We are a small steel fabrication firm that builds warehouse trucks to order, usually one or two per customer.
Customers with roller conveyors now ask for an automated pallet stacker: a driverless forklift that a person can also drive by tiller, on foot or riding.

1. Volume is 40 a year. Our own cost should stay under €28,000, for a selling price of €45,000.
2. It carries 1,500 kg with the load centre at 600 mm.
3. Pallets are 1,000 mm wide and 1,200 mm deep. Their two openings are 95 mm high, span 710 mm outside and leave a 145 mm middle block.
4. Pallets stand only on conveyors and stands, where the fork height is 400 to 2,900 mm. These are open underneath: 180 mm high, 900 mm wide, 1,450 mm deep.
5. It passes under beams at 2,550 mm, and serves fork heights up to 1,500 mm beneath them.
6. In driverless use it is at most 1,050 mm wide and 2,600 mm long. It weighs at most 1,350 kg with its battery, because of a mezzanine floor.
7. It travels at 1.3 m/s, restarts laden on a 5% ramp, and lifts from bottom to top in 40 s.
8. One night's charge covers 60 pallet moves: 60 m each way, 1.5 m average lift. Nobody tops up batteries.
9. It follows the magnetic tape already in the floor and takes orders by wireless network.
10. The rider weighs up to 120 kg. Side guards take 900 N at their ends (ISO 3691-1). Forks hold three times the rated load (ISO 2330).
11. Halls are dry, 5 to 35 °C.
12. Our laser stops at 15 mm plate, and our lathe at 750 mm length.

# The design

**What the brief asks of the structure**

The load is 14.7 kN, 600 mm ahead of the fork face. Each fork root sees 7.36 kN × 600 mm = 4.4 kN·m. Positions below are measured from the fork face, positive toward the rider.

**Decisions**

1. **Legs under the load.** A counterbalanced truck with its front axle 200 mm behind the fork face and its mass 700 mm behind that axle needs 1,500 × 800 / 700 = 1,714 kg just to balance. That breaks the mass limit. Legs outside the pallet need about 1,000 + 50 + 200 = 1,250 mm of width, which is also too much. I put two 100 × 60 × 8 box legs under the pallet, with load rollers centred at -605, so the load stands almost over them. The price is that the forks stop at 205 mm and no pallet can be taken from the floor. The stations allow that.

2. **A mast that lifts before it grows.** A single-stage mast under 2,550 mm can't reach 2,900. A plain two-stage mast, 2,290 closed, has grown by (1,500 - 205) / 2 = 648 mm at fork height 1,500, and hits the beams. So a central ram first raises the carriage 1,540 mm through two leaf chains, with the inner mast still. Two side cylinders then raise the inner mast 1,500 mm.

3. **Cylinder areas set the sequence.** The ram is 50 mm and the side plungers are 25 mm, half its area together. With about 134 kg of carriage, the ram needs 2 × 1,634 × 9.81 / 1,963 = 16.3 MPa, or 16.4 with its own plunger and crosshead. With about 183 kg of inner mast added, the side cylinders need 1,817 × 9.81 / 982 = 18.2 MPa. The carriage therefore rises first without a sequence valve, and relief is at 21 MPa. A flow of 5.6 l/min gives 95 mm/s in both stages. At full lift a side plunger's top stands 1,620 mm above the middle of its guide and gland. Held there and pinned on top, it buckles at π²EI / (0.7 × 1,620)² = 31 kN, against 8.9 kN. Its cap is clamped as well.

4. **Rollers at the mast's head.** At full lift the foot rollers are only 420 mm below the head rollers. The side cylinders push 814 mm behind the load, so each roller takes 14.7 × 814 / 420 / 2 = 14.3 kN, about 15 with the carriage. Strips of 16MnCr5 on the backs of the inner rails run on the head rollers. A 40 × 80 hoop ties the outer rails behind the moving parts.

5. **Forks closed to a box at the root.** An open 6 mm folded channel is light but weak there. Two 20 × 35 ribs and a 10 mm sole give about 48,000 mm³: 92 MPa at rated load and 276 at three times it, below the 355 MPa yield of S355. The pair spans 625 mm, leaving 42 mm each side in the pallet. The entry rollers make it 60 mm high.

6. **One steered drive wheel.** Level rolling at 2% takes 2,620 × 9.81 × 0.02 × 0.115 = 59 N·m, against 80 rated. A restart on the 5% ramp takes 207, plus 60 to gain speed at 0.2 m/s², against 400 peak. Motor and 24.1:1 gearbox are bought complete and hang on a slewing bearing. Its seat is milled in an unwelded 20 mm plate on shims, because a welded deck would pull it out of flat. With the wheel at its rated 1,100 kg, steering needs about 10.8 kN × 0.6 × 20 mm = 130 N·m; the 250 W servo gives 170 through a 96:18 gear pair. Sprung castors on either side steady the truck and leave the drive wheel at least about 5 kN.

7. **Platform folds, tiller steers by wire.** With the platform down the truck is 2,771 mm long, so it must fold for driverless running. The tiller turns only an encoder and stands still in automatic travel. A mat under the tread detects the rider. Let go, the tiller rises by gas spring and sets the brake.

8. **Gel battery, 24 V 210 Ah.** A move takes about 14 Wh of lifting and 25 Wh of travel. Sixty moves and 80 W of electronics over eight hours come to 3.0 of 5.0 kWh. Gel cells need no water.

9. **Controls where they can be reached.** The vehicle and motion controllers and the safety relay sit in a cabinet behind the mast's top, and the interface boards on the battery's lid. Dry halls allow open boards. A magnetic sensor under the tie between the leg tips reads the tape, and a wireless bridge sits on the shelf.

**How it is made at 40 a year**

- Plate up to 15 mm is mostly laser-cut, and folded where the shape asks for it. Profiled pieces of 20 and 25 mm are plasma-cut, because the laser stops at 15.
- Legs and the ties between them are sawn from one box section; mast rails from one channel.
- Cylinder barrels are sawn from honed tube, with short turned feet and collars welded on. All three plungers are too long for the lathe. The ram's lead-in cone is milled; the longer side plungers get only a ground edge, and their seals go on over a fitting cone.
- Cowl and dash cover are vacuum-formed ABS. An injection mould this large can't be paid back at 40 a year. Forming asks for draft and generous corners.
- Bought: drive motor, gearbox, slewing bearing, power pack, battery, controllers, sensors, tiller head, rollers, chains and gas springs.

**Cables and hoses**

- Power runs in 35 mm² through plug, 200 A fuse, disconnect and main contactor.
- The ram's oil goes by steel pipe, then by a hose in an energy chain of radius 100 behind the mast.
- Most leads from the cabinet run in slotted ducts down the near side to a junction box.

**Assembly and service**

1. Weld and paint the chassis with its outer mast; fit rollers, castors and side cylinders.
2. Build the inner mast with ram, carriage, chains and crosshead. Lower it into the rails, then fit stops and head rollers and clamp the plunger caps.
3. Fit battery, boards, shelf, power pack and controllers.
4. Bolt down the drive plate and slewing bearing; add gearbox, motor and steering.
5. Fit skirt, top plate, tiller, cowl, guards and platform, then cabinet and ducts. Wire, bleed and calibrate.

For service, the cowl comes off with four screws and the two guards, and the dash stays wired. The battery lifts out once shelf, tray and its two screws are out. One 3 mm shim comes out above each castor for every 3 mm of drive tyre wear.

**Check against the brief**

- Cost: not costed. Bought drive and hydraulic units, shared stock sections and formed covers serve it. Parts, shop hours and assembly must be priced against €28,000 before the truck is offered at €45,000.
- 1,500 kg at 600 mm: met by calculation for forks, rollers (15 kN at the head, dynamic rating 31 kN) and cylinders. Stability at full lift is to be tested, and so is the mast's sideways spread with an off-centre load, estimated at 1.5 mm.
- Pallet openings: met, 625 wide in 710 and 60 high in 95, with 295 between the forks for the 145 mm block.
- Fork heights: met, 205 to 3,245 mm.
- Space under stations: met; legs 145 high, 765 wide over the pins, 1,291 deep.
- Beams: met, 2,290 mm up to fork height 1,500.
- Width and length: met, 926 over the junction box and about 2,330 folded, or 2,480 with the guards out, as 1.3 m/s needs.
- Mass: estimated at 1,120 kg; to be weighed.
- Speed: met with both guards out, 1.5 m/s; with a guard in, the truck is held to 1.1. Full lift: met, 3,040 / 95 = 32 s.
- Ramp: torque met. Grip to be tested: 267 N·m at the wheel is 2,320 N, which on 5 kN needs a friction of 0.46. A dusty floor may not give that. With the forks downhill the wheel carries less still; that load must be worked out before release. If grip falls short, the truck needs softer castor springs or ballast over the drive wheel, within the 1,350 kg.
- Shift on one charge: to be tested.
- Tape and wireless: equipment fitted; to be tested on site.
- Rider of 120 kg: platform and hinge to be load-tested.
- Guards at 900 N: to be tested, above all the welds; the arm plate calculates at 146 MPa.
- Forks at three times load: to be tested with their root welds; the root section calculates at 276 MPa, below yield.
- Dry hall, 5 to 35 °C: open boards suit the dry hall; temperature to be tested.
- Shop limits: met by the cutting and turning split above.
- Driverless running: missed. The model has no scanner that detects people, so in automatic running the truck can hit someone. Before it is released for driverless use, safety scanners for both directions of travel must be built in and proven (ISO 3691-4). Three things have to be worked out. Their places: at the fork end low enough for the 180 mm under the stations, at the other end clear of the folded platform. Their fields: long enough for a laden stop on the 5% ramp, yet letting the legs in under a station. And their wiring into the safety relay's circuit.
- Weak spots: the forks don't enter the 800 mm side of a pallet.

design.py (build123d, millimetres) builds the pieces and their assembly, and ends with product, the parts list, where each made piece names the folder of its shop programs. Its other words: bodies: what moves as one, the first standing still; joins: how the copies of a body hold; joints: a tree, each at 0 in the pose drawn; stops: copies that meet at the end of a range; couples: gears, screws, belts and cables; rolls: how it runs on the floor; springs: their two ends; cables: drawn only; order: each copy with the way it comes from, and how far; show: about six seconds of the product at work; along: threaded on before the wire is fixed; carries: the load of its use; yearly: how many are made in a year; spec: the ratings, loads, sizes and flows of such a product; drives: what moves each axis; tools: tool points with their payload; unit: two parts of one bought reducer or screw. Part 1 of 6:

FILE: design.py
"""Automated platform stacker, 1,500 kg: two-stage free-lift mast, steered drive wheel, tiller and control retrofit.

x = 0 is the fork face and +x runs to the platform. Plates of one weldment share that weldment's origin.
"""
import math
from functools import cache

from build123d import *


X, Y, Z = Vector(1, 0, 0), Vector(0, 1, 0), Vector(0, 0, 1)
CUT = Mode.SUBTRACT
SIDES = (-1, 1)  # near, far
PITCH = {3: 0.5, 4: 0.7, 5: 0.8, 6: 1, 8: 1.25, 10: 1.5, 12: 1.75, 16: 2}  # ISO metric coarse
CLEAR = {3: 3.4, 4: 4.5, 5: 5.5, 6: 6.6, 8: 9, 10: 11, 12: 13.5, 16: 17.5}  # ISO 273 medium

# Mast
MAST_X, OUTER_Y, INNER_Y, CHEEK_Y = 115, 365, 316, 267
RAIL_W, RAIL_H, RAIL_T = 110, 45, 15  # mast channel with an even wall
RAIL_FRONT, RAIL_BACK = MAST_X - RAIL_W / 2, MAST_X + RAIL_W / 2
FOOT_Z, FOOT_T, OUTER_TOP, INNER_FOOT, INNER_TOP = 85, 15, 2230, 150, 2290
MAIN_STROKE, RAM_STROKE = 1500, 770
ROLLER_D, ROLLER_W, ROLLER_BORE, STUB_COLLAR, STUB_PILOT = 79.6, 23, 35, 5.5, 20
ROLLER_SHIM = 1  # part of the collar's height, chosen on assembly to set the side play
INNER_ROLLER_Z, CARRIAGE_ROLLERS = 200, (10, 420)  # above the floor; above the fork top
HEAD_ROLLER_X, HEAD_ROLLER_Z, HEAD_ROLLER_D, HEAD_ROLLER_W, HEAD_ROLLER_BORE = 107.5, 2120, 62, 20, 25  # on the outer rails: they guide the inner mast at the head in every position
TRACK, TRACK_PLAY = (15, 25, MAIN_STROKE + 100), 0.2  # a strip on each inner rail's back, which the load presses onto the head roller
STOP_SIZE, STOP_SCREWS, OUTER_STOP = (60, 24, 65), (20, 50), (40, 25, 200)
HOOP_Z, HOOP_H, HOOP_BACK, HOOP_OUTER_R, HOOP_SCREWS, GUSSET_T = 1905, 80, 342, 92, (20, 60), 12
HOOP_T = 40  # keeps the rails from spreading under a load that lies off centre
HOOP_R, HOOP_FACE = HOOP_OUTER_R - HOOP_T, HOOP_BACK - HOOP_T
TIE_H, TIE_T, TIE_BACK, TIE_R, MID_TIE_Z = 80, 15, 220, 45, 820
SIDE_X, SIDE_Y, STEADY_Z = 214, 290, (1000, 1740)  # side cylinders
ROD_SEAT, ROD_NECK, ROD_LUG_T, ROD_CAP_T = 20, 17, 20, 10  # each plunger's cap stands in a closed seat, where it is clamped once it has found its place
LOOP_X, LOOP_Y, LOOP_R, LOOP_Z = 245, 50, 100, 700  # the energy chain's bow behind the ties, with the mast down
SHEAVE_D, SHEAVE_W, CHAIN_R, CHAIN_Y, CHAIN_D = 130, 37, 58, 62.5, 15

# Carriage, from the fork top
FORK_LOW, FORK_Z, SHEAVE_LOW = 205, 1685, 1250
RAM_OUT = (FORK_Z - FORK_LOW) / 2
# The forks span 625, for ISO 6780 pallets of 1,000 x 1,200 (EN 13698-2) and 1,100 x 1,100; an 800 wide pallet is taken from its long side
# They stop above the legs and their ties, so the truck serves conveyors and stands that its legs pass under, not pallets on the floor
FORK_L, FORK_W, FORK_H, FORK_T, FORK_R, FORK_Y = 1150, 165, 55, 6, 14, 230
SEAM_X, TAPER_X, NOSE_HALF, NOSE_H = -900, -1010, 17, 40
NOSE_T, NOSE_RECESS_D, NOSE_RECESS, FILLER_T = 15, 33, 9, 10
ENTRY_X, ENTRY_Z, ENTRY_R = -1000, -32, 28  # 4 under the load face, 5 proud of the underside
CARRIAGE_Y, CARRIAGE_T, LOWER_PLATE, UPPER_PLATE = 378, 25, (-FORK_H, 115), (290, 410)
BACKREST_TOP, BACKREST_BAR, BACKREST_W, BACKREST_T, BACKREST_R, BACKREST_SCREWS = 515, 450, 45, 12, 50, (40, 385)
CHAIN_LUG_Z, CHAIN_LUG_T = 60, 20

# Chassis
LEG_Y, LEG_W, LEG_H, LEG_T, LEG_TIP, CROSS_TIES_X, TIP_TIE_X = 315, 100, 60, 8, -1244, (-90, -490), -1194
BOGIE_X, LOAD_ROLLER_D, LOAD_ROLLER_W, TANDEM = -605, 80, 70, 55
POST_X, POST_Y, POST_T, POST_R, POST_TOP = 72, 440, 6, 18, 810
BULKHEAD_X, BULKHEAD_Y, PARTITION_X, PARTITION_TOP, PLATE_T = 280, 380, 565, 735, 8
BAY_X, BAY_Z, SILL_TOP = BULKHEAD_X + PLATE_T, 160, 265
BODY_Y, REAR, CORNER_R, TAPER = 415, 912, 105, 1.5
SKIRT_TOP, DECK_Z, DECK_T, TOP_Z, TOP_T, UPRIGHT_Y = 266, 266, 15, 748, 12, 230
DECK_TOP, PARTITION_BACK = DECK_Z + DECK_T, PARTITION_X + PLATE_T
SKIRT_SCREWS, REAR_SCREWS, REAR_LUG_Y = (184, 234), (102, 126), 150
CASTER_Y, CASTER_D, CASTER_H, CASTER_TRAIL, CASTER_HOLES = 285, 130, 205, 38, 45
CASTER_HEAD, CASTER_GIVE, CASTER_DROP, CASTER_SLEEVE, CASTER_CUP, CASTER_SPRING_L = 159, 10, 4, 32, 60, 56
CASTER_SHIMS, CASTER_SHIM_T = 3, 3  # one shim comes out for each 3 that the drive tyre wears
CASTER_MOUNT = CASTER_H + CASTER_SHIMS * CASTER_SHIM_T
TOE_GUARD = (PLATE_T, 380, 50)  # comes down to 35 behind the drive wheel (ISO 3691-1)

# Drive unit
DRIVE_X, WHEEL_D, WHEEL_W = 745, 230, 70
DRIVE_PLATE_T, DRIVE_SHIM, DRIVE_PLATE_PCD, NECK_HOLE = 20, 2, 320, 216  # a shim is chosen for each screw, so that the welded deck doesn't pull the bearing's seat out of flat
DRIVE_PLATE_Z, SLEW_SEAT_D, SLEW_SEAT_DEPTH = DECK_TOP + DRIVE_SHIM, 296, 1
DRIVE_PLATE_TOP = DRIVE_PLATE_Z + DRIVE_PLATE_T
SLEW_Z = DRIVE_PLATE_TOP - SLEW_SEAT_DEPTH
MODULE, RING_TEETH, PINION_TEETH, GEAR_Z, GEAR_W, BACKLASH = 3, 96, 18, SLEW_Z + 29, 20, 0.15
PINION_Y = MODULE * (RING_TEETH + PINION_TEETH) / 2
SLEW_OUTER_PCD, SLEW_INNER_PCD, MOTOR_PCD, MOTOR_PILOT, WHEEL_PCD = 262, 190, 160, 110, 80
STAND_Z, STAND_T, PILLARS, SPIGOT_D, SERVO_PCD = GEAR_Z + 30, 10, ((-60, 24), (60, 24)), 16, 85  # spigots and dowels set the gears' centres
HELICAL, BEVEL, LAYSHAFT_Y = 4, 6.025, 75  # 24.1:1 in all

# Covers
COWL_FRONT, COWL_FOOT, COWL_TOP, DASH_TOP, DASH_Y, DASH_REAR, TOP_SLOPE = 570, 268, 790, 840, 205, 845, 2.5
COWL_WALL, COWL_KNEE, COWL_SWEEP, COWL_EDGE = 2.9, 420, 2200, 34
COWL_SCREW_X, COWL_SCREWS, SCOOP_HALF, SCOOP_FOOT = 625, (315, 596), 112, 440
PANEL_X, PANEL_Z, PANEL_T, PANEL_SCREWS, PANEL_SCREW_Y = (298, PARTITION_X), (266, 708), 2.5, (350, 487, 624), 399
DASH_STOP, DASH_KEY, DASH_GAUGE = (618, 112), (612, -118), (622, -45)
DASH_SEAM, DASH_LAP, DASH_LEAD, FASCIA_X, FASCIA_T = 802, 6, (735, -112), 586, 3  # the cowl lifts off round the dash, which stays wired

# Rider's parts
COLUMN_D, COLUMN_Z, TILT_X, TILT_Z, TILLER_ANGLE, TILLER_RISE, TILLER_TILT, TILLER_SWING = 125, (842, 900), 690, 945, 57, 30, 25, 80
ARM_L, ARM_HALF, ARM_T, BRACKET_Y, TAIL_R, TAIL_ANGLE, TAIL_HALF = 250, 31, 6, 42, 46, 128, 15
SPRING_FOOT, SPRING_S = (764, 920), 185  # gas spring
TILT_SWITCH_ANGLE = 178  # sees the arm's tail between 37 and 75 degrees; above and below, the truck brakes
GUARD_X, GUARD_Y, GUARD_Z, GUARD_TOP, GUARD_L, GUARD_SWING, STALK_D = 835, 335, 794, 915, 307.5, 90, 45
HINGE_X, HINGE_Z, HINGE_Y, PLATFORM_Z, PLATFORM_X, PLATFORM_Y, PLATFORM_ARM_Y = 967, 120, 188, 160, (1080, 1480), 280, 90
TREAD_T, STUD_D, STUD_H, STUD_PITCH = 3, 12, 1.5, 38  # round studs for the chequer pattern
MAT_T, TREAD_HOLE = 8, 9  # the whole tread lies on a switching mat, and slides on four sleeves
PIN_D, PIN_PLAY = 20, 0.05
DOWEL_GRIP = 0.03  # holes that grip an m6 dowel are reamed this much under size
BUSH_FLANGE, PIVOT_PLAY, TILLER_SHIM, PLATFORM_SHIM = 1.5, 0.5, 1, 2  # a side; the shims are chosen on assembly, from none to twice these, to suit the weldments
STAY_ENDS = ((55, -55), (320, 8))  # the platform's gas spring, from the hinge: 23 N m hold it up, and it sinks from 35 degrees

CABINET_X, CABINET_Y, CABINET_Z, CABINET_T, CABINET_LIP = (385, 545), (-280, 30), (1757, 2242), 1.5, 14
LOUVRE, LOUVRE_X, LOUVRE_Z = (76, 12, 6), 466, (2084, 2106, 2128, 2150, 2172)
DOOR_AXIS, DOOR_OPEN, DOOR_DEPTH, DOOR_HINGES = (546, 38), 62, 16, (1830, 2170)
FRAME, FRAME_Z = 35, (1730, 2260)
CABINET_SCREWS = [(y, z) for y in (-220, -30) for z in (1780, 2220)]
GLANDS = [(x, y) for x in (430, 470, 510) for y in (-235, -195)]
SHELF_X, SHELF_Y, SHELF_STEP, SHELF_Z, SHELF_T, STAND_Y = (246, 480), 262, -100, 997, 3, (-20, 120)
TRAY_X, TRAY_Y, TRAY_Z, TRAY_T = (345, PARTITION_X - 1), 378, 735, 3
BATTERY_L, BATTERY_TOP, CELLS_X, CELL_PITCH = 245, 690, (395, 490), 124  # the poles keep 30 from the lid (EN 1175)
BOARD_SIZE, BOARDS_Y, BOARD_X, BOARD_LIFT = (180, 240), (-250, 20), 455, 9
BOARD_CHANNELS, BOARD_SUPPLY_Y, TERMINAL_X = (-87, -64, -41, -18, 18, 41, 64, 87), -103, 82
HOME_CHANNEL = 8  # its input terminal has a third pole, which feeds the three-wire home switch
BOARD_HOLES = [(x, y) for x in (-84, 84) for y in (-114, -52.5, 0, 52.5, 114)]
JUNCTION_X, JUNCTION_Z, JUNCTION_SIZE, COWL_NOTCH = 703, 178, (155, 148, 72), (815, 283)
DUCT_X, DUCT = 199, 30

# Features

def plan(z):
    """Sketch plane at height z: points are (x, y), and it extrudes upward."""
    return Plane.XY.offset(z)


def side(y):
    """Sketch plane at y: points are (x, z), and it extrudes toward -y."""
    return Plane.XZ.offset(-y)


def front(x):
    """Sketch plane at x: points are (y, z), and it extrudes toward +x."""
    return Plane.YZ.offset(x)


def outline(points):
    """A closed sketch through corners (u, v) or (u, v, radius)."""
    corners, path = [Vector(p[0], p[1]) for p in points], []
    for k, (corner, p) in enumerate(zip(corners, points)):
        if len(p) < 3 or not p[2]:
            path.append((corner,))
            continue
        a, b = (corners[k - 1] - corner).normalized(), (corners[(k + 1) % len(corners)] - corner).normalized()
        half = math.radians(a.get_angle(b)) / 2
        path.append((corner + a * (p[2] / math.tan(half)), corner + (a + b).normalized() * (p[2] / math.sin(half) - p[2]), corner + b * (p[2] / math.tan(half))))
    edges = []
    for here, after in zip(path, path[1:] + path[:1]):
        edges += [Edge.make_three_point_arc(*here)] if len(here) > 1 else []
        edges += [Edge.make_line(here[-1], after[0])] if (after[0] - here[-1]).length > 1e-6 else []
    return Face(Wire(edges))


def rect(u0, u1, v0, v1, r=0):
    return [(u0, v0, r), (u1, v0, r), (u1, v1, r), (u0, v1, r)]


def folded(points, t, r):
    """The section of a strip t thick along a centre line, with bends of inner radius r."""
    line = [Vector(*p) for p in points]
    ways = [(b - a).normalized() for a, b in zip(line, line[1:])]
    edges = {1: [], -1: []}
    for p, a, b in zip(line, ways[:1] + ways, ways + ways[-1:]):
        mitre, turn = Z.cross(a + b) / (1 + a.dot(b)), a.cross(b).Z
        for s in SIDES:
            q = p + mitre * (s * t / 2)
            edges[s].append((q.X, q.Y, 0 if abs(turn) < 1e-9 else r if turn * s > 0 else r + t))
    return edges[1] + edges[-1][::-1]


def slab(plane, points, depth, mode=Mode.ADD):
    """Extrudes a sketch along its plane's normal."""
    extrude(plane * outline(points), depth, dir=plane.z_dir, mode=mode)


def block(x0, x1, y0, y1, z0, z1, r=0, mode=Mode.ADD):
    slab(plan(min(z0, z1)), rect(x0, x1, y0, y1, r), abs(z1 - z0), mode)


def spun(profile, at=(0, 0, 0), along=Z, mode=Mode.ADD):
    """Revolves a half section (r, z) about an axis."""
    revolve(Plane(at, z_dir=along) * (Plane.XZ * outline(profile)), Axis(at, along), mode=mode)


def pegs(points, along, d, length, mode=Mode.ADD):
    with Locations(*[Plane(p, z_dir=along) for p in points]):
        Cylinder(d / 2, length, align=(Align.CENTER, Align.CENTER, Align.MIN), mode=mode)


def holes(points, along, d, depth):
    pegs(points, along, d, depth, CUT)


def tapped(points, along, m, depth, pitch=None):
    """Blind threads, drilled three pitches deeper."""
    core, floor = (m - (pitch or PITCH[m])) / 2, depth + 3 * (pitch or PITCH[m])
    for p in points:
        spun([(0, 0), (m / 2, 0), (m / 2, depth), (core, depth), (core, floor), (0, floor + 0.6 * core)], p, along, CUT)


def flange(a, b, out, up, t, r, height, angle=90):
    """A bend and its leg on the edge a to b of a sheet whose thickness lies toward up; height is the leg's from the sheet's outer face."""
    a, b, out, up, turn = Vector(a), Vector(b), Vector(out).normalized(), Vector(up), math.radians(angle)
    knee, leg = (r + t / 2) * math.tan(turn / 2), height - (r + t) * math.tan(turn / 2) + (r + t / 2) * math.tan(turn / 2)
    section = folded([(0, t / 2), (knee, t / 2), (knee + leg * math.cos(turn), t / 2 + leg * math.sin(turn))], t, r)
    extrude(Plane(a, x_dir=out, z_dir=out.cross(up)) * outline(section), (b - a).length, dir=(b - a).normalized())


def circle_of(n, pcd, z=0, start=0):
    return [(pcd / 2 * math.cos(a), pcd / 2 * math.sin(a), z) for a in (math.radians(start + 360 * k / n) for k in range(n))]


def at(point, along=Z, x=None):
    """The place of a piece whose own z axis points along."""
    return Plane(point, x_dir=x, z_dir=along).location


def polar(r, degrees):
    return r * math.cos(math.radians(degrees)), r * math.sin(math.radians(degrees))


def mirrored(half):
    """An outline that is symmetric about v = 0, from its corners on one side."""
    return half + [(p[0], -p[1], *p[2:]) for p in half[::-1]]


def flank(s, x, z, out=0):
    """The place on the tapering side of skirt and cowl; its z axis points outward and its y axis is upright."""
    along, normal = Vector(*polar(1, -s * TAPER)), Vector(*polar(1, s * (90 - TAPER)))
    return Plane(Vector(COWL_FRONT, s * BODY_Y, z) + along * (x - COWL_FRONT) + normal * out, x_dir=along, z_dir=normal)


def gear_outline(teeth, phase=0):
    """Involute teeth, 20 degrees; a tooth points along +x."""
    pitch = MODULE * teeth / 2
    base, root, tip = pitch * math.cos(math.radians(20)), pitch - 1.25 * MODULE, pitch + MODULE
    involute = lambda r: math.degrees(math.tan(a := math.acos(min(base / r, 1))) - a)
    half = lambda r: math.degrees((math.pi * MODULE / 2 - BACKLASH) / 2 / pitch) + involute(pitch) - involute(r)
    start, edges = max(base, root), []
    for k in range(teeth):
        mid = phase + 360 * k / teeth
        flanks = [[polar(r, mid + s * half(r)) for r in (start, (start + tip) / 2, tip)] for s in SIDES]
        feet = [polar(root, mid + a) for a in (-half(root), half(root), 360 / teeth - half(root))]
        edges += [Edge.make_three_point_arc(*f) for f in flanks] + [Edge.make_line(flanks[0][2], flanks[1][2]), Edge.make_line(feet[1], feet[2])]
        edges += [Edge.make_line(foot, f[0]) for foot, f in zip(feet, flanks) if start > root]
    return Face(Wire(edges))


# Standard parts

CAP = {4: (7, 3), 5: (8.5, 4), 6: (10, 5), 8: (13, 6), 10: (16, 8), 12: (18, 10)}  # ISO 4762: head, key
BUTTON = {3: (5.7, 1.65, 2), 4: (7.6, 2.2, 2.5), 5: (9.5, 2.75, 3), 6: (10.5, 3.3, 4), 8: (14, 4.4, 5)}  # ISO 7380: head, height, key
SUNK, SUNK_BELOW = {6: (13.44, 4), 8: (17.92, 5)}, 0.5  # ISO 10642: head, key; the heads lie this much under the face


def hexagon(z, flats, depth, mode=Mode.ADD):
    slab(plan(z), [polar(flats / math.sqrt(3), 60 * k) for k in range(6)], depth, mode)


def shank(m, length):
    return [(m / 2, 0), (m / 2, 0.4 - length), (m / 2 - 0.4, -length), (0, -length)]


@cache
def make_cap_screw(m, length):
    head, key = CAP[m]
    with BuildPart() as p:
        spun([(0, m), (head * 0.45, m), (head / 2, 0.9 * m), (head / 2, 0), *shank(m, length)])
        hexagon(0.45 * m, key, m, CUT)
    return p.part


@cache
def make_button_screw(m, length):
    head, height, key = BUTTON[m]
    with BuildPart() as p:
        spun([(0, height), (0.22 * head, height), (0.45 * head, 0.4 * height), (head / 2, 0.15 * height), (head / 2, 0), *shank(m, length)])
        hexagon(0.4 * height, key, height, CUT)
    return p.part


@cache
def make_sunk_screw(m, length):
    head, key = SUNK[m]
    with BuildPart() as p:
        spun([(0, 0), (head / 2, 0), (m / 2, (m - head) / 2), *shank(m, length)[1:]])
        hexagon(-0.65 * key, key, key, CUT)
    return p.part


@cache
def make_set_screw(m, length):
    with BuildPart() as p:
        spun([(0, 0), *shank(m, length)])
        hexagon(-0.6 * m, m / 2, m, CUT)
    return p.part


@cache
def make_nut(m, flats, height):
    with BuildPart() as p:
        hexagon(0, flats, height)
        holes([(0, 0, 0)], Z, m, height)
    return p.part


@cache
def make_ring(bore, outside, width):
    """Washers, bearing rings, seals and stand-offs."""
    with BuildPart() as p:
        spun(rect(bore / 2, outside / 2, 0, width))
    return p.part


@cache
def make_dowel(d, length):
    with BuildPart() as p:
        spun([(0, 0), (0.4 * d, 0), (d / 2, d / 10), (d / 2, length - d / 10), (0.4 * d, length), (0, length)])
    return p.part


@cache
def make_spring_pin(length):
    """ISO 8752, 12 mm: 12.5 across when free, drawn nearly shut as it sits in its hole."""
    with BuildPart() as p:
        spun([(3.5, 0), (5.4, 0), (6.02, 2), (6.02, length - 2), (5.4, length), (3.5, length)])
        block(-0.5, 0.5, 0, 7, 0, length, mode=CUT)
    return p.part


@cache
def make_o_ring(bore, cord):
    with BuildPart() as p:
        Torus((bore + cord) / 2, cord / 2)
    return p.part


@cache
def make_turned(*profile):
    """A plain turned piece from its half section."""
    with BuildPart() as p:
        spun(profile)
    return p.part


def make_grommet(hole, bore, length):
    """Its flange bears on z = 0."""
    r = hole / 2
    return make_turned((bore / 2, -length), (r - 0.5, -length), (r + 0.1, 2 - length), (r + 0.1, 0), (r + 3, 0), (r + 3, 2), (bore / 2, 2))


def tube_section(w, h, wall, r):
    """A rolled hollow section."""
    return outline(rect(-w / 2, w / 2, -h / 2, h / 2, r)) - outline(rect(wall - w / 2, w / 2 - wall, wall - h / 2, h / 2 - wall, r - wall))


# Chassis

LEG_Z, LEG_R = FOOT_Z + LEG_H / 2, 12
TIE_L = 2 * LEG_Y - LEG_W
ENCODER_AT, MANIFOLD_AT, HOME_SWITCH_AT = (120, -228, FOOT_Z), (240, 60, FOOT_Z), (150, 180, FOOT_Z + 32)  # the switch stands 4 under the mast base
ENCODER_HOLES, MANIFOLD_HOLES, SWITCH_HOLES = [(-46, 0), (46, 0)], [(-18, -22), (18, 22)], [(-14, 0), (14, 0)]
HOSE_HOLE, PARTITION_HOLE, HOSE_R = 24, 50, 90  # the main hose is DN 8, EN 857 2SC, least radius 85
HOSE_X, HOSE_Y, LOOM_Y, UNDER_Z, RISER, REAR_RISER = 597, -300, -120, 124, (612, -190), (878, -195)
CASTER_POINTS = [(x, y) for x in (-CASTER_HOLES, CASTER_HOLES) for y in (-CASTER_HOLES, CASTER_HOLES)]
PILLAR_POINTS = [(x, s * (PINION_Y + y)) for s in SIDES for x, y in PILLARS]
TOOLING_HOLES = [(u * 100, v * 150) for u in SIDES for v in SIDES]  # hold the drive plate on the mill
STAND_SCREWS = [(y, z) for y in (STAND_Y[0] + 25, STAND_Y[1] - 25) for z in (772, 797)]
BATTERY_SCREWS, TRAY_BAR, TRAY_SCREWS = [(-100, 640), (100, 640)], (20, 700, 20), [(PARTITION_X - 10, y) for y in (-330, -115, 330)]
HORN_AT, PLUG_AT, FUSE_AT = (PARTITION_BACK, -130, 480), (483, 200, TRAY_Z), (500, 272, TRAY_Z)
POWER_HOLES, GROMMET_HOLE, CLINCH_HOLE = [(x, 2.5 * CELL_PITCH) for x in CELLS_X], 20, 6.4  # over the battery's two poles
CLINCH_NUT = ((2.5, -0.9), (CLINCH_HOLE / 2, -0.9), (CLINCH_HOLE / 2, 0), (4.35, 0), (4.35, 2), (2.5, 2))
PACK_AT, PACK_SCREWS = (730, -UPRIGHT_Y, 543), (-41, 41)  # two M10, 82 apart
PANEL_AT, SINK_SCREWS = (715, UPRIGHT_Y, 510), [(x, z) for x in (-105, 105) for z in (-195, 195)]
TOP_SCREWS = [(x, s * 260) for s in SIDES for x in (610, 700, 790)]
HOUSING_PCD, FASCIA_SCREWS = 92, [(FASCIA_X + 12, s * 160) for s in SIDES]
FOLD_SWITCH_AT = (REAR, -PLATFORM_ARM_Y, 205)  # sees the folded platform's arm


def around(centre, offsets):
    return [(centre[0] + u, centre[1] + v, centre[2]) for u, v in offsets]


def make_foot_plate():
    leg_in, leg_out = LEG_Y - LEG_W / 2, LEG_Y + LEG_W / 2
    with BuildPart() as p:
        slab(plan(FOOT_Z - FOOT_T), mirrored([(BAY_X, POST_Y, 24), (POST_X, POST_Y, 24), (POST_X, leg_out, 10), (-220, leg_out, 10), (-220, leg_in, 10), (RAIL_FRONT, leg_in, 30)]), FOOT_T)
        holes([(SIDE_X, s * SIDE_Y, FOOT_Z) for s in SIDES], -Z, CLEAR[10], FOOT_T)
        holes(around(ENCODER_AT, ENCODER_HOLES) + around(MANIFOLD_AT, MANIFOLD_HOLES), -Z, 6, FOOT_T)
    return p.part


def make_switch_block():
    with BuildPart() as p:
        block(-20, 20, -10, 30, FOOT_Z - HOME_SWITCH_AT[2], 0)
        tapped(around((0, 0, 0), SWITCH_HOLES), -Z, 5, 13)
    return p.part


TIP_PAD = ((0, 0), (34, 0), (40, 6), (40, 48), (0, 48))
LEG_CABLE_X, DOCK_CABLE, HAND_HOLE = 10, (-76, 0), 50  # the leads are led round the corner through a hole in the underside


def make_leg():
    with BuildPart() as p:
        extrude(front(LEG_TIP) * tube_section(LEG_W, LEG_H, LEG_T, LEG_R), RAIL_FRONT - LEG_TIP, dir=X)
        holes([(x, -LEG_W / 2, 0) for x in (TIP_TIE_X, LEG_CABLE_X)], Y, GROMMET_HOLE, LEG_W)
        holes([(TIP_TIE_X, 0, -LEG_H / 2)], Z, HAND_HOLE, LEG_T)
    return p.part


def make_leg_cap():
    with BuildPart() as p:
        slab(front(-6), rect(-LEG_W / 2, LEG_W / 2, -LEG_H / 2, LEG_H / 2, LEG_R), 6)
        holes([(0, 0, 0)], -X, 18, 6)  # M18 x 1 sensor
    return p.part


SENSOR_GUARD = (36, 44, 28)  # a steel tube round each leg's sensor, 6 longer than it; the two take the knock at a dock
GUIDE_HOLES, DOCK_HOLES, DOCK_Y = [(0, -75), (0, 75)], [(-51, 0), (7, 0)], -100


def make_cross_tie(tip=False):
    with BuildPart() as p:
        extrude(side(TIE_L / 2) * tube_section(LEG_W, LEG_H, LEG_T, LEG_R), TIE_L, dir=-Y)
        holes([(0, 0, -LEG_H / 2)], Z, 20, LEG_T)
        if tip:
            holes(around((0, 0, -LEG_H / 2), GUIDE_HOLES), Z, 5, LEG_T)
            for d, points in ((5, DOCK_HOLES), (GROMMET_HOLE, [DOCK_CABLE])):
                holes([(-LEG_W / 2, DOCK_Y + u, v) for u, v in points], X, d, LEG_T)
    return p.part


def make_bogie_cheek():
    """About the rocker's pin; the tab laps the leg."""
    low, lap = FOOT_Z - LOAD_ROLLER_D / 2, 82
    with BuildPart() as p:
        slab(side(5), [(-125, -20, 15), (125, -20, 15), (125, low), (58, low), (58, lap, 8), (-125, lap, 8)], 10)
        holes([(0, 5, 0)], -Y, PIN_D, 10)
    return p.part


def make_rocker():
    with BuildPart() as p:
        slab(side(4), rect(-TANDEM - 22, TANDEM + 22, -22, 22, 21), 8)
        holes([(0, 4, 0)], -Y, PIN_D, 8)
        holes([(s * TANDEM, 4, 0) for s in SIDES], -Y, 16, 8)
    return p.part


ROLLER_AXLE = ((0, -49), (7.2, -49), (8.015, -47.5), (8.015, -41), (9.98, -41), (9.98, 41), (8.015, 41), (8.015, 47.5), (7.2, 49), (0, 49))
LOAD_ROLLER = mirrored([(15, LOAD_ROLLER_W / 2), (LOAD_ROLLER_D / 2 - 3, LOAD_ROLLER_W / 2), (LOAD_ROLLER_D / 2, LOAD_ROLLER_W / 2 - 3)])
LOAD_ROLLER_CORE = ((10, -40.8), (14.95, -40.8), (14.95, 40.8), (10, 40.8))
BOGIE_PIN_L, TILLER_PIN_L, PLATFORM_PIN_L = LEG_W + 20, 2 * BRACKET_Y, 2 * HINGE_Y + 24


def pin_profile(length, d=PIN_D - PIN_PLAY):
    return (0, -length / 2), (d / 2 - 0.8, -length / 2), (d / 2, 0.8 - length / 2), (d / 2, length / 2 - 0.8), (d / 2 - 0.8, length / 2), (0, length / 2)


def make_pin(length, d=PIN_D - PIN_PLAY, m=8):
    with BuildPart() as p:
        spun(pin_profile(length, d))
        for s in SIDES:
            tapped([(0, 0, s * length / 2)], Z * -s, m, 2 * m + 2)
    return p.part


def make_post():
    """The far one; the near one is the same piece upside down."""
    x0, x1, y = POST_X + POST_T / 2, BAY_X - POST_T / 2, POST_Y - POST_T / 2
    with BuildPart() as p:
        slab(plan((FOOT_Z - POST_TOP) / 2), folded([(x0, OUTER_Y), (x0, y), (x1, y), (x1, BULKHEAD_Y)], POST_T, POST_R), POST_TOP - FOOT_Z)
    return p.part


def make_post_cap():
    r = POST_R + POST_T
    with BuildPart() as p:
        slab(plan(-POST_T / 2), [(POST_X, OUTER_Y), (POST_X, POST_Y, r), (BAY_X, POST_Y, r), (BAY_X, BULKHEAD_Y), (BULKHEAD_X, BULKHEAD_Y), (BULKHEAD_X, 325), (RAIL_BACK, 325), (RAIL_BACK, OUTER_Y)], POST_T)
    return p.part


def make_bulkhead():
    with BuildPart() as p:
        slab(front(BULKHEAD_X), rect(-BULKHEAD_Y, BULKHEAD_Y, FOOT_Z, POST_TOP + POST_T), PLATE_T)
        holes([(BULKHEAD_X, y, UNDER_Z) for y in (MANIFOLD_AT[1], LOOM_Y)], X, 44, PLATE_T)
        holes([(BULKHEAD_X, y, z) for y, z in STAND_SCREWS], X, 8, PLATE_T)
        holes([(BULKHEAD_X, FIXED_CLAMP_Y, RISER_CLAMP_Z)], X, 6, PLATE_T)
        holes([(BULKHEAD_X, y, z) for y, z in BATTERY_SCREWS], X, CLEAR[10], PLATE_T)
    return p.part


def make_bar(x, y, z):
    """A length of flat bar, centred in x and y."""
    with BuildPart() as p:
        Box(x, y, z, align=(Align.CENTER, Align.CENTER, Align.MIN))
    return p.part


BAY_L = PARTITION_X - BAY_X
SIDE_BEAM, SILL = (BAY_L, 15, BAY_Z - FOOT_Z), (BAY_L, PLATE_T, SILL_TOP - BAY_Z)
LEG_HEEL = (25, OUTER_Y - RAIL_H - LEG_Y + LEG_W / 2, LEG_H)  # backs the part of the leg's end that the rail leaves free
MAST_REST = (RAIL_W - LEG_HEEL[0], 50, INNER_FOOT - 15 - FOOT_Z)
SILL_Y = BODY_Y - 7


def make_battery_floor():
    with BuildPart() as p:
        block(BAY_X, PARTITION_X, PLATE_T / 2 - SILL_Y, SILL_Y - PLATE_T / 2, BAY_Z, BAY_Z + PLATE_T)
        for y in (-250, 0, 250):
            block(380, 500, y - 60, y + 60, BAY_Z, BAY_Z + PLATE_T, 25, CUT)
    return p.part


CORNER_BAR, MEMBER_T = 25, 12
SKIRT_BAR_X = PARTITION_X + CORNER_BAR / 2 + 1
MEMBER_Y = flank(1, SKIRT_BAR_X + CORNER_BAR / 2, 0, -PLATE_T - CORNER_BAR).origin.Y - MEMBER_T / 2


def make_side_member():
    """Runs from the bulkhead under the battery and up to the deck"""
    with BuildPart() as p:
        slab(side(MEMBER_T / 2), [(BAY_X, FOOT_Z), (620, FOOT_Z, 30), (800, 215, 15), (800, DECK_Z), (PARTITION_X, DECK_Z), (PARTITION_X, BAY_Z), (BAY_X, BAY_Z)], MEMBER_T)
    return p.part


def make_partition():
    low = MEMBER_Y - MEMBER_T / 2
    half = [(low, FOOT_Z), (low, DECK_Z + 0.5), (410, DECK_Z + 0.5), (410, 700), (360, PARTITION_TOP)]
    with BuildPart() as p:
        slab(front(PARTITION_X), half + [(-y, z) for y, z in half[::-1]], PLATE_T)
        back = lambda points: [(PARTITION_X, y, z) for y, z in points]
        holes(back([(HOSE_Y, UNDER_Z), (LOOM_Y, UNDER_Z)]), X, PARTITION_HOLE, PLATE_T)
        holes(back([(s * PANEL_SCREW_Y, z) for s in SIDES for z in PANEL_SCREWS]), X, CLEAR[5], PLATE_T)
        holes(back([(HORN_AT[1] + u, HORN_AT[2]) for u, _ in ears(HORN)]), X, 5, PLATE_T)
    return p.part


def make_tray_bar():
    with BuildPart() as p:
        add(make_bar(*TRAY_BAR))
        holes([(0, y, 0) for _, y in TRAY_SCREWS], Z, 6, TRAY_BAR[2])
    return p.part


def make_skirt_bar(screws):
    """Takes the skirt's screws; y is upright."""
    with BuildPart() as p:
        block(-CORNER_BAR / 2, CORNER_BAR / 2, FOOT_Z, DECK_Z, -CORNER_BAR, 0)
        holes([(0, z, 0) for z in screws], -Z, 8, CORNER_BAR)
    return p.part


JUNCTION_HOLES = [(u, v) for u in (-58, 58) for v in (-54, 54)]


def half_width(x, inset=0):
    return BODY_Y - (x - COWL_FRONT) * math.tan(math.radians(TAPER)) - inset / math.cos(math.radians(TAPER))


def make_skirt():
    x, t = REAR - PLATE_T / 2, PLATE_T
    with BuildPart() as p:
        slab(plan(FOOT_Z), folded(mirrored([(PARTITION_X + 1, half_width(PARTITION_X + 1, t / 2)), (x, half_width(x, t / 2))]), t, CORNER_R - t), SKIRT_TOP - FOOT_Z - 0.5)
        for s in SIDES:
            holes([flank(s, SKIRT_BAR_X, z).origin for z in SKIRT_SCREWS], -flank(s, 0, 0).z_dir, CLEAR[8], t)
        holes([(REAR, s * REAR_LUG_Y, z) for s in SIDES for z in REAR_SCREWS], -X, CLEAR[8], t)
        holes([FOLD_SWITCH_AT], -X, 18, t)  # M18 x 1
        box = flank(-1, JUNCTION_X, JUNCTION_Z)
        holes([box.from_local_coords(h) for h in JUNCTION_HOLES], -box.z_dir, 5, t)
    return p.part


def make_deck():
    inset = 8
    with BuildPart() as p:
        slab(plan(DECK_Z), mirrored([(PARTITION_BACK, half_width(PARTITION_BACK, inset)), (REAR - inset, half_width(REAR - inset, inset), CORNER_R - inset)]), DECK_T)
        holes([(DRIVE_X, 0, DECK_Z)], Z, NECK_HOLE + 4, DECK_T)
        holes([Vector(DRIVE_X, 0) + q for q in circle_of(6, DRIVE_PLATE_PCD, DECK_Z, 30)], Z, 10, DECK_T)
        holes(around((DRIVE_X, 0, DECK_Z), PILLAR_POINTS), Z, 32, DECK_T)
        holes([(HOSE_X, HOSE_Y, DECK_Z)], Z, HOSE_HOLE, DECK_T)
        holes([(*RISER, DECK_Z)], Z, 40, DECK_T)
        holes([(*REAR_RISER, DECK_Z)], Z, GROMMET_HOLE, DECK_T)
    return p.part


def make_drive_plate(seat=True):
    """Never welded; the slewing bearing's seat is milled flat within 0.05 and left bare"""
    with BuildPart() as p:
        slab(plan(0), mirrored([(-155, 100, 15), (-80, 215, 15), (80, 215, 15), (155, 100, 15)]), DRIVE_PLATE_T)
        holes([(0, 0, 0)], Z, NECK_HOLE, DRIVE_PLATE_T)
        holes(circle_of(8, SLEW_OUTER_PCD, 0, 22.5), Z, 8, DRIVE_PLATE_T)
        holes(circle_of(2, SLEW_OUTER_PCD), Z, 8 - DOWEL_GRIP, DRIVE_PLATE_T)
        holes(circle_of(6, DRIVE_PLATE_PCD, 0, 30), Z, CLEAR[10], DRIVE_PLATE_T)
        holes(around((0, 0, 0), PILLAR_POINTS), Z, SPIGOT_D, DRIVE_PLATE_T)
        holes(around((0, 0, 0), TOOLING_HOLES), Z, CLEAR[6], DRIVE_PLATE_T)
        if seat:
            holes([(0, 0, DRIVE_PLATE_T)], -Z, SLEW_SEAT_D, SLEW_SEAT_DEPTH)
    return p.part


def make_caster_bracket():
    t, half = PLATE_T, 80
    with BuildPart() as p:
        slab(side(55), folded([(-half, DECK_Z), (-half, CASTER_MOUNT + t / 2), (half, CASTER_MOUNT + t / 2), (half, DECK_Z)], t, 10), 110)
        holes(around((0, 0, CASTER_MOUNT), CASTER_POINTS), Z, 8, t)
        holes([(0, 0, CASTER_MOUNT)], Z, CASTER_CUP + 4, t)
    return p.part


def make_caster_shim():
    with BuildPart() as p:
        block(-55, 55, -55, 55, 0, CASTER_SHIM_T, 8)
        holes(around((0, 0, 0), CASTER_POINTS), Z, CLEAR[8], CASTER_SHIM_T)
        holes([(0, 0, 0)], Z, CASTER_CUP + 4, CASTER_SHIM_T)
    return p.part


def make_upright(s):
    y = s * (UPRIGHT_Y - PLATE_T / 2)
    with BuildPart() as p:
        slab(front(PARTITION_BACK), folded([(y, DECK_TOP), (y, TOP_Z - PLATE_T / 2), (s * 282, TOP_Z - PLATE_T / 2)], PLATE_T, 10), 840 - PARTITION_BACK)
        holes([(x, v, TOP_Z) for x, v in TOP_SCREWS if v * s > 0], -Z, 8, PLATE_T)
        slab(side(y + PLATE_T / 2), rect(583, 640 if s < 0 else 613, 560, 700, 8), PLATE_T, CUT)
        if s < 0:
            holes([Vector(PACK_AT) + X * u for u in PACK_SCREWS], Y, CLEAR[10], PLATE_T)
        else:
            holes([Vector(PANEL_AT) + (u + 15, 0, v) for u, v in SINK_SCREWS], -Y, 6, PLATE_T)
    return p.part


def make_top_plate():
    with BuildPart() as p:
        slab(plan(TOP_Z), mirrored([(PARTITION_BACK + 2, 285, 10), (760, 285, 20), (790, 378, 15), (870, 378, 60)]), TOP_T)
        holes([(DRIVE_X, 0, TOP_Z)], Z, 70.5, TOP_T)
        holes([Vector(DRIVE_X, 0) + q for q in circle_of(4, HOUSING_PCD, TOP_Z, 45)], Z, 8, TOP_T)
        holes([(x, y, TOP_Z) for x, y in TOP_SCREWS], Z, CLEAR[8], TOP_T)
        holes([(GUARD_X, s * GUARD_Y, TOP_Z) for s in SIDES], Z, 12, TOP_T)
        holes([Vector(GUARD_X, s * GUARD_Y) + q for s in SIDES for q in circle_of(2, GUARD_DOWEL_PCD, TOP_Z, 90 + s * GUARD_SWING / 2)], Z, 10 - DOWEL_GRIP, TOP_T)
        holes(around((0, 0, TOP_FACE), FASCIA_SCREWS) + [q for place in GUARD_SWITCHES for q in around(place, SWITCH_HOLES)], -Z, 5, TOP_T)
        block(608, 662, -170, 170, TOP_Z, TOP_Z + TOP_T, 15, CUT)
    return p.part


def make_cowl_bracket():
    """On the far side, about its middle height."""
    t = 6
    corner = (PARTITION_BACK + t / 2, half_width(PARTITION_BACK + t / 2, COWL_WALL + t / 2))
    with BuildPart() as p:
        slab(plan(-15), folded([(corner[0], 368), corner, (645, half_width(645, COWL_WALL + t / 2))], t, t), 30)
        holes([flank(1, COWL_SCREW_X, 0, -COWL_WALL).origin], -flank(1, 0, 0).z_dir, 6, t)
    return p.part


# Mast

OUTER_STOP_Z = INNER_ROLLER_Z + MAIN_STROKE + ROLLER_D / 2
INNER_STOP_Z = FORK_LOW + 2 * RAM_STROKE + CARRIAGE_ROLLERS[1] + ROLLER_D / 2
HOOP_LINE = mirrored([(RAIL_BACK, OUTER_Y - HOOP_T / 2), (HOOP_BACK - HOOP_T / 2, OUTER_Y - HOOP_T / 2)])
TIE_LINE = mirrored([(RAIL_BACK + TIE_T / 2, INNER_Y), (RAIL_BACK + TIE_T / 2, 230), (TIE_BACK - TIE_T / 2, 150)])
FRAME_SCREWS = [(y, HOOP_Z + z) for y in (-215, -35) for z in HOOP_SCREWS]
SWITCH_Y, ANCHOR_SCREWS = 110, [(TIE_BACK - TIE_T / 2, s * 30) for s in SIDES]
CLAMP_PITCH, CLAMP_H, CLAMP_SEAT = 76, 40, 32.5
CLAMP_BORE_Z = LOOP_X - TIE_BACK
FIXED_CLAMP_Y, MOVING_CLAMP_Y, RISER_CLAMP_Z = LOOP_Y + LOOP_R + CLAMP_PITCH / 2, LOOP_Y - LOOP_R + CLAMP_PITCH / 2, 450
HOSE_BRACKET = (25, 25, HOOP_FACE - LOOP_X - CLAMP_BORE_Z)
RAIL_PAD_SCREWS, HEAD_STUB_SCREWS, STOP_PAD_SCREWS, PAD_T = (-16, 16), (-17, 17), (8, 35), 3


def channel(z0, z1):
    w, t = RAIL_W / 2, RAIL_T
    slab(plan(z0), [(-w, 0), (-w, RAIL_H), (t - w, RAIL_H), (t - w, t), (w - t, t), (w - t, RAIL_H), (w, RAIL_H), (w, 0)], z1 - z0)


def make_outer_rail():
    with BuildPart() as p:
        channel(FOOT_Z, OUTER_TOP)
        holes([(0, 0, HEAD_ROLLER_Z + z) for z in HEAD_STUB_SCREWS], Y, CLEAR[8], RAIL_T)
        holes([(0, 0, HOOP_Z + z) for z in RAIL_PAD_SCREWS], Y, CLEAR[8], RAIL_T)
    return p.part


def make_inner_rail():
    with BuildPart() as p:
        channel(INNER_FOOT, INNER_TOP)
        holes([(0, 0, INNER_STOP_Z + z) for z in STOP_SCREWS], Y, CLEAR[8], RAIL_T)
        for z in STOP_SCREWS:  # sunk, so that the head roller passes them on its way in
            spun([(0, 0), (SUNK[8][0] / 2 + SUNK_BELOW, 0), (0, SUNK[8][0] / 2 + SUNK_BELOW)], (0, 0, INNER_STOP_Z + z), Y, CUT)
        holes([(0, 0, INNER_ROLLER_Z)], Y, STUB_PILOT, RAIL_T)
    return p.part


def make_stop_block():
    w, t, h = STOP_SIZE
    with BuildPart() as p:
        block(-w / 2, w / 2, 0, t, 0, h)
        holes([(0, 0, z) for z in STOP_SCREWS], Y, 8, t)
        tapped([(0, t, z) for z in STOP_PAD_SCREWS], -Y, 4, 9)
    return p.part


def make_outer_stop():
    """The inner mast's roller meets its lower end; the rail pad's screws hold it"""
    w, t, h = OUTER_STOP
    with BuildPart() as p:
        block(-w / 2, w / 2, 0, t, 0, h)
        holes([(0, 0, HOOP_Z - OUTER_STOP_Z + z) for z in RAIL_PAD_SCREWS], Y, 8, t)
    return p.part


def make_screwed_pad(half, ends, screws, m):
    """A small plate with two screws one above the other; y is upright."""
    with BuildPart() as p:
        block(-half, half, *ends, 0, PAD_T, 4)
        holes([(0, v, 0) for v in screws], Z, CLEAR[m], PAD_T)
    return p.part


RAIL_PAD, STOP_PAD = (22, (-30, 30), RAIL_PAD_SCREWS, 8), (13, (1, 42), STOP_PAD_SCREWS, 4)


UPPER_GUSSET = ((0, 0), (50, 0), (50, 6), (24, 6, 18), (24, 160, 10), (0, 160))
LOWER_GUSSET = ((0, 0), (0, -100), (13, -100, 10), (13, -6, 18), (36, -6), (36, 0))


def make_hoop_gusset(corners):
    with BuildPart() as p:
        slab(side(GUSSET_T / 2), corners, GUSSET_T)
    return p.part


def make_hoop():
    with BuildPart() as p:
        slab(plan(HOOP_Z), folded(HOOP_LINE, HOOP_T, HOOP_R), HOOP_H)
        tapped([(HOOP_BACK, y, z) for y, z in FRAME_SCREWS], -X, 10, 18)
        tapped([(HOOP_FACE, SWITCH_Y + u, HOOP_Z + HOOP_H / 2) for u, _ in SWITCH_HOLES], X, 5, 13)
    return p.part


def make_hose_clamp():
    with BuildPart() as p:
        block(-52, 52, -15, 15, 0, CLAMP_H, 3)
        holes([(s * CLAMP_PITCH / 2, -15, CLAMP_BORE_Z) for s in SIDES], Y, 12.4, 30)
        holes([(0, 0, 0)], Z, CLEAR[6], CLAMP_H)
        holes([(0, 0, CLAMP_SEAT)], Z, 12, CLAMP_H)
    return p.part


def make_hose_bracket():
    with BuildPart() as p:
        add(make_bar(*HOSE_BRACKET))
        tapped([(0, 0, HOSE_BRACKET[2])], -Z, 6, 12)
    return p.part


def make_inner_tie():
    with BuildPart() as p:
        slab(plan(0), folded(TIE_LINE, TIE_T, TIE_R), TIE_H)
        tapped([(x, y, TIE_H) for x, y in ANCHOR_SCREWS], -Z, 8, 18)
        holes([(TIE_BACK, SWITCH_Y + u, TIE_H / 2) for u, _ in SWITCH_HOLES], -X, 5, TIE_T)
        holes([(TIE_BACK, MOVING_CLAMP_Y, TIE_H / 2)], -X, 6, TIE_T)
    return p.part


def make_rod_lug():
    """Holds the plunger's tip on all sides: pinned there, the plunger buckles at 31 kN, clamped at 60, against a load of 9. The far one, about its middle plane."""
    root, half = RAIL_BACK + TIE_T - SIDE_X, 24
    with BuildPart() as p:
        slab(plan(-ROD_LUG_T / 2), [(root, -50), (-14, -50, 10), (half, -20, 20), (half, half, 15), (root, half)], ROD_LUG_T)
        holes([(0, 0, -ROD_LUG_T / 2)], Z, ROD_SEAT, ROD_LUG_T)
    return p.part


ROD_NECK_H = ROD_LUG_T - 2  # screw and washer clamp the lug on the cap's shoulder
ROD_CAP = ((5.25, -ROD_CAP_T), (13, -ROD_CAP_T), (18, -5), (18, -0.8), (17.2, 0), (ROD_NECK / 2, 0), (ROD_NECK / 2, ROD_NECK_H - 0.5), (ROD_NECK / 2 - 0.5, ROD_NECK_H), (5.25, ROD_NECK_H))


WIRE_AT = (ENCODER_AT[0], -243)


def make_mast_base():
    heel_x, heel_y = RAIL_FRONT + LEG_HEEL[0] + 8, LEG_Y - LEG_W / 2 - 8
    with BuildPart() as p:
        slab(plan(INNER_FOOT - 15), mirrored([(RAIL_BACK + TIE_T, INNER_Y), (heel_x, INNER_Y), (heel_x, heel_y, 8), (RAIL_FRONT + 2, heel_y)]), 15)
        holes([(MAST_X, 0, INNER_FOOT)], -Z, CLEAR[12], 15)
        holes([(*WIRE_AT, INNER_FOOT)], -Z, 16, 15)
    return p.part


BOTTOM_TIE = (TIE_T, 2 * INNER_Y, 100)

def make_steady():
    """Holds a side barrel upright and carries the mast duct; the far one, about its middle plane. Its jaws end 9 behind the passing ties."""
    jaws = RAIL_BACK + TIE_T + 9
    with BuildPart() as p:
        slab(plan(-3), [(RAIL_BACK, 323), (RAIL_BACK, OUTER_Y), (DUCT_X - DUCT / 2, OUTER_Y), (DUCT_X - DUCT / 2, 334), (246, 334, 10), (246, 259, 20), (jaws, 259, 6), (jaws, 323)], 6)
        holes([(SIDE_X, SIDE_Y, -3)], Z, SIDE.tube + 1.5, 6)
        block(jaws, SIDE_X, SIDE_Y - 17, SIDE_Y + 17, -3, 3, mode=CUT)
    return p.part


STUB_END = STUB_COLLAR + ROLLER_W
STUB_TIP = STUB_END - ROLLER_SHIM - 0.2
STUB = ((0, -10), (9.2, -10), (9.95, -9.2), (9.95, 0), (24, 0), (24, STUB_COLLAR - ROLLER_SHIM), (17.49, STUB_COLLAR - ROLLER_SHIM), (17.49, STUB_TIP - 1), (16.7, STUB_TIP), (0, STUB_TIP))
HEAD_FLANGE_D, HEAD_FLANGE_T, HEAD_FLAT = 74, 7.5, HEAD_ROLLER_X - RAIL_FRONT - RAIL_T  # the flat hands the roller's 15 kN to the rail's front flange
HEAD_COLLAR = HEAD_FLANGE_T + ROLLER_SHIM
HEAD_END, HEAD_SEAT_R = HEAD_COLLAR + HEAD_ROLLER_W, HEAD_ROLLER_BORE / 2 - 0.01
HEAD_TIP = HEAD_END - ROLLER_SHIM - 0.2
HEAD_STUB = ((0, 0), (HEAD_FLANGE_D / 2, 0), (HEAD_FLANGE_D / 2, HEAD_FLANGE_T), (HEAD_SEAT_R, HEAD_FLANGE_T), (HEAD_SEAT_R, HEAD_TIP - 1), (HEAD_SEAT_R - 0.8, HEAD_TIP), (0, HEAD_TIP))
THRUST_PAD, HEAD_PAD = [((3.3, 0), (r, 0), (r, 4.2), (r - 0.8, 5), (7.22, 5), (3.3, 1.08)) for r in (23, 17)]


def roller_ring(bore, d, width, edge):
    return (bore / 2 + 0.05, 0), (d / 2 - edge, 0), (d / 2, edge), (d / 2, width - edge), (d / 2 - edge, width), (bore / 2 + 0.05, width)


def make_stub():
    with BuildPart() as p:
        spun(STUB)
        tapped([(0, 0, STUB_TIP)], -Z, 6, 14)
    return p.part


def make_head_stub():
    """Its x axis points to the forks."""
    with BuildPart() as p:
        spun(HEAD_STUB)
        block(HEAD_FLAT, HEAD_FLANGE_D, -HEAD_FLANGE_D / 2, HEAD_FLANGE_D / 2, 0, HEAD_FLANGE_T, mode=CUT)
        holes([(HEAD_ROLLER_X - MAST_X, v, 0) for v in HEAD_STUB_SCREWS], Z, 8, HEAD_FLANGE_T)
        tapped([(0, 0, HEAD_TIP)], -Z, 6, 14)
    return p.part


GUIDE_SOCKET, GUIDE_FLAT = 8, 1.8  # oil passes the guide's flats
GUIDE_RECESS = 2  # the guide lands on its rim, so that oil still reaches the plunger's whole area
COLLAR_H, GLAND_L, GLAND_THREAD_Z, ROD_SEAL_H = 49, 36.5, -14, 7
GLAND_LAND, GLAND_GROOVE, BACK_UP_T = 4, 5.5, 1.3  # ISO 3601-2 groove for an O-ring and, on its dry side, a back-up ring; the gap behind them is 0.05
BACK_UP_Z, O_RING_Z = -GLAND_LAND - BACK_UP_T, -GLAND_LAND - (GLAND_GROOVE + BACK_UP_T) / 2
RAM_LEAD_IN = (1.3, 4)  # the seals go on over an 18 degree cone, ISO 5597
SIDE_LEAD_IN = (0.25, 1)  # too long for lathe and mill: a ground edge, and the seals go on over a fitting cone screwed into the rod


class Ram:
    """A plunger cylinder: welded foot, barrel and collar, screwed gland over a stop tube, bronze guide spigoted on the plunger. Inside.

    The foot's bevel takes the seam, which is dressed flush.
    """

    def __init__(self, rod, tube, wall, head, thread, screw, foot_z, foot_h, top, stroke, rod_top, lead_in):
        self.rod, self.tube, self.wall, self.thread, self.screw, self.foot_z, self.foot_h = rod, tube, wall, thread, screw, foot_z, foot_h
        bore, r, t = tube / 2 - wall, rod / 2, thread / 2
        self.barrel_z, self.collar_z, self.gland_z = foot_z + foot_h, top - 15 - COLLAR_H, top - 15
        self.guide_z, self.guide_h = self.barrel_z + 10, 40
        self.rod_z = self.guide_z + self.guide_h - GUIDE_SOCKET
        self.rod_l = rod_top - self.rod_z
        sleeve = min(self.collar_z - self.guide_z - self.guide_h - stroke, 40)
        self.foot = ((0, 0), (tube / 2 - 1, 0), (tube / 2, 1), (tube / 2, foot_h - 5), (bore + 1, foot_h), (bore - 0.15, foot_h), (bore - 0.15, foot_h + 9), (bore - 1.15, foot_h + 10), (0, foot_h + 10))
        self.collar = ((tube / 2 + 0.6, -8), (head / 2 - 1, -8), (head / 2, -7), (head / 2, COLLAR_H), (t + 1.3, COLLAR_H), (t + 0.5, COLLAR_H - 2), (t + 0.5, 36), (t, 36), (t, 18), (t + 0.5, 18), (t + 0.5, 8),
                       (bore + 0.1, 8), (bore + 0.1, 0), (tube / 2 + 0.15, 0), (tube / 2 + 0.15, -7.5))
        self.stop_tube = ((r + 1, -sleeve), (bore - 1.15, -sleeve), (bore - 0.15, 1 - sleeve), (bore - 0.15, 8), (t - 1.5, 8), (t - 1.5, 12.4), (r + 1, 12.4))
        floor, land, low = t - 1.9, t + 0.45, -GLAND_LAND - GLAND_GROOVE
        self.gland = ((r + 4, -GLAND_L), (t - 1.5, -GLAND_L), (t, 1.5 - GLAND_L), (t, GLAND_THREAD_Z), (floor, GLAND_THREAD_Z), (floor, low - 2), (land, low - 2), (land, low), (floor, low), (floor, -GLAND_LAND),
                      (land, -GLAND_LAND), (land, 0), (head / 2, 0), (head / 2, 14), (head / 2 - 1, 15), (r + 4, 15), (r + 4, 9), (r + 0.05, 9), (r + 0.05, ROD_SEAL_H - GLAND_L), (r + 4, ROD_SEAL_H - GLAND_L))
        self.back_up = (2 * floor, thread + 1, BACK_UP_T)
        sink = CAP[screw][0] / 2 + 1
        high, seat = self.guide_h, self.guide_h - GUIDE_SOCKET
        self.guide = ((r, 0), (bore - 1.15, 0), (bore - 0.15, 1), (bore - 0.15, high - 0.5), (bore - 0.65, high), (r + 0.42, high), (r + 0.02, high - 0.4), (r + 0.02, seat),
                      (CLEAR[screw] / 2, seat), (CLEAR[screw] / 2, 16), (sink, 16), (sink, GUIDE_RECESS), (r, GUIDE_RECESS))
        self.plunger = ((0, 0), (r, 0), (r, self.rod_l - lead_in[1]), (r - lead_in[0], self.rod_l), (0, self.rod_l))
        self.head, self.guide_d, self.spanner = head, 2 * bore - 0.3, (head + rod + 8) / 2


RAM = Ram(50, 76, 8, 85, 70, 12, INNER_FOOT, 58, 1115, RAM_STROKE, SHEAVE_LOW - 45, RAM_LEAD_IN)
SIDE = Ram(25, 45, 5, 52, 42, 10, FOOT_Z, 58, 1860, MAIN_STROKE, HOOP_Z - ROD_CAP_T, SIDE_LEAD_IN)
SEAL_LIP = 0.6  # the rod seals' lips stand this much proud on the diameter
PORT, PORT_Z, PORT_FACE, PORT_SINK, PORT_SEAL_T = 14, 40, 24, 4, 1.5  # M14 x 1.5, ISO 9974-1, with a bonded seal
BLEED_Z, BLEED_FACE, BLEED_SINK = 11, 9, 0.5  # the screw's tip passes under the gland
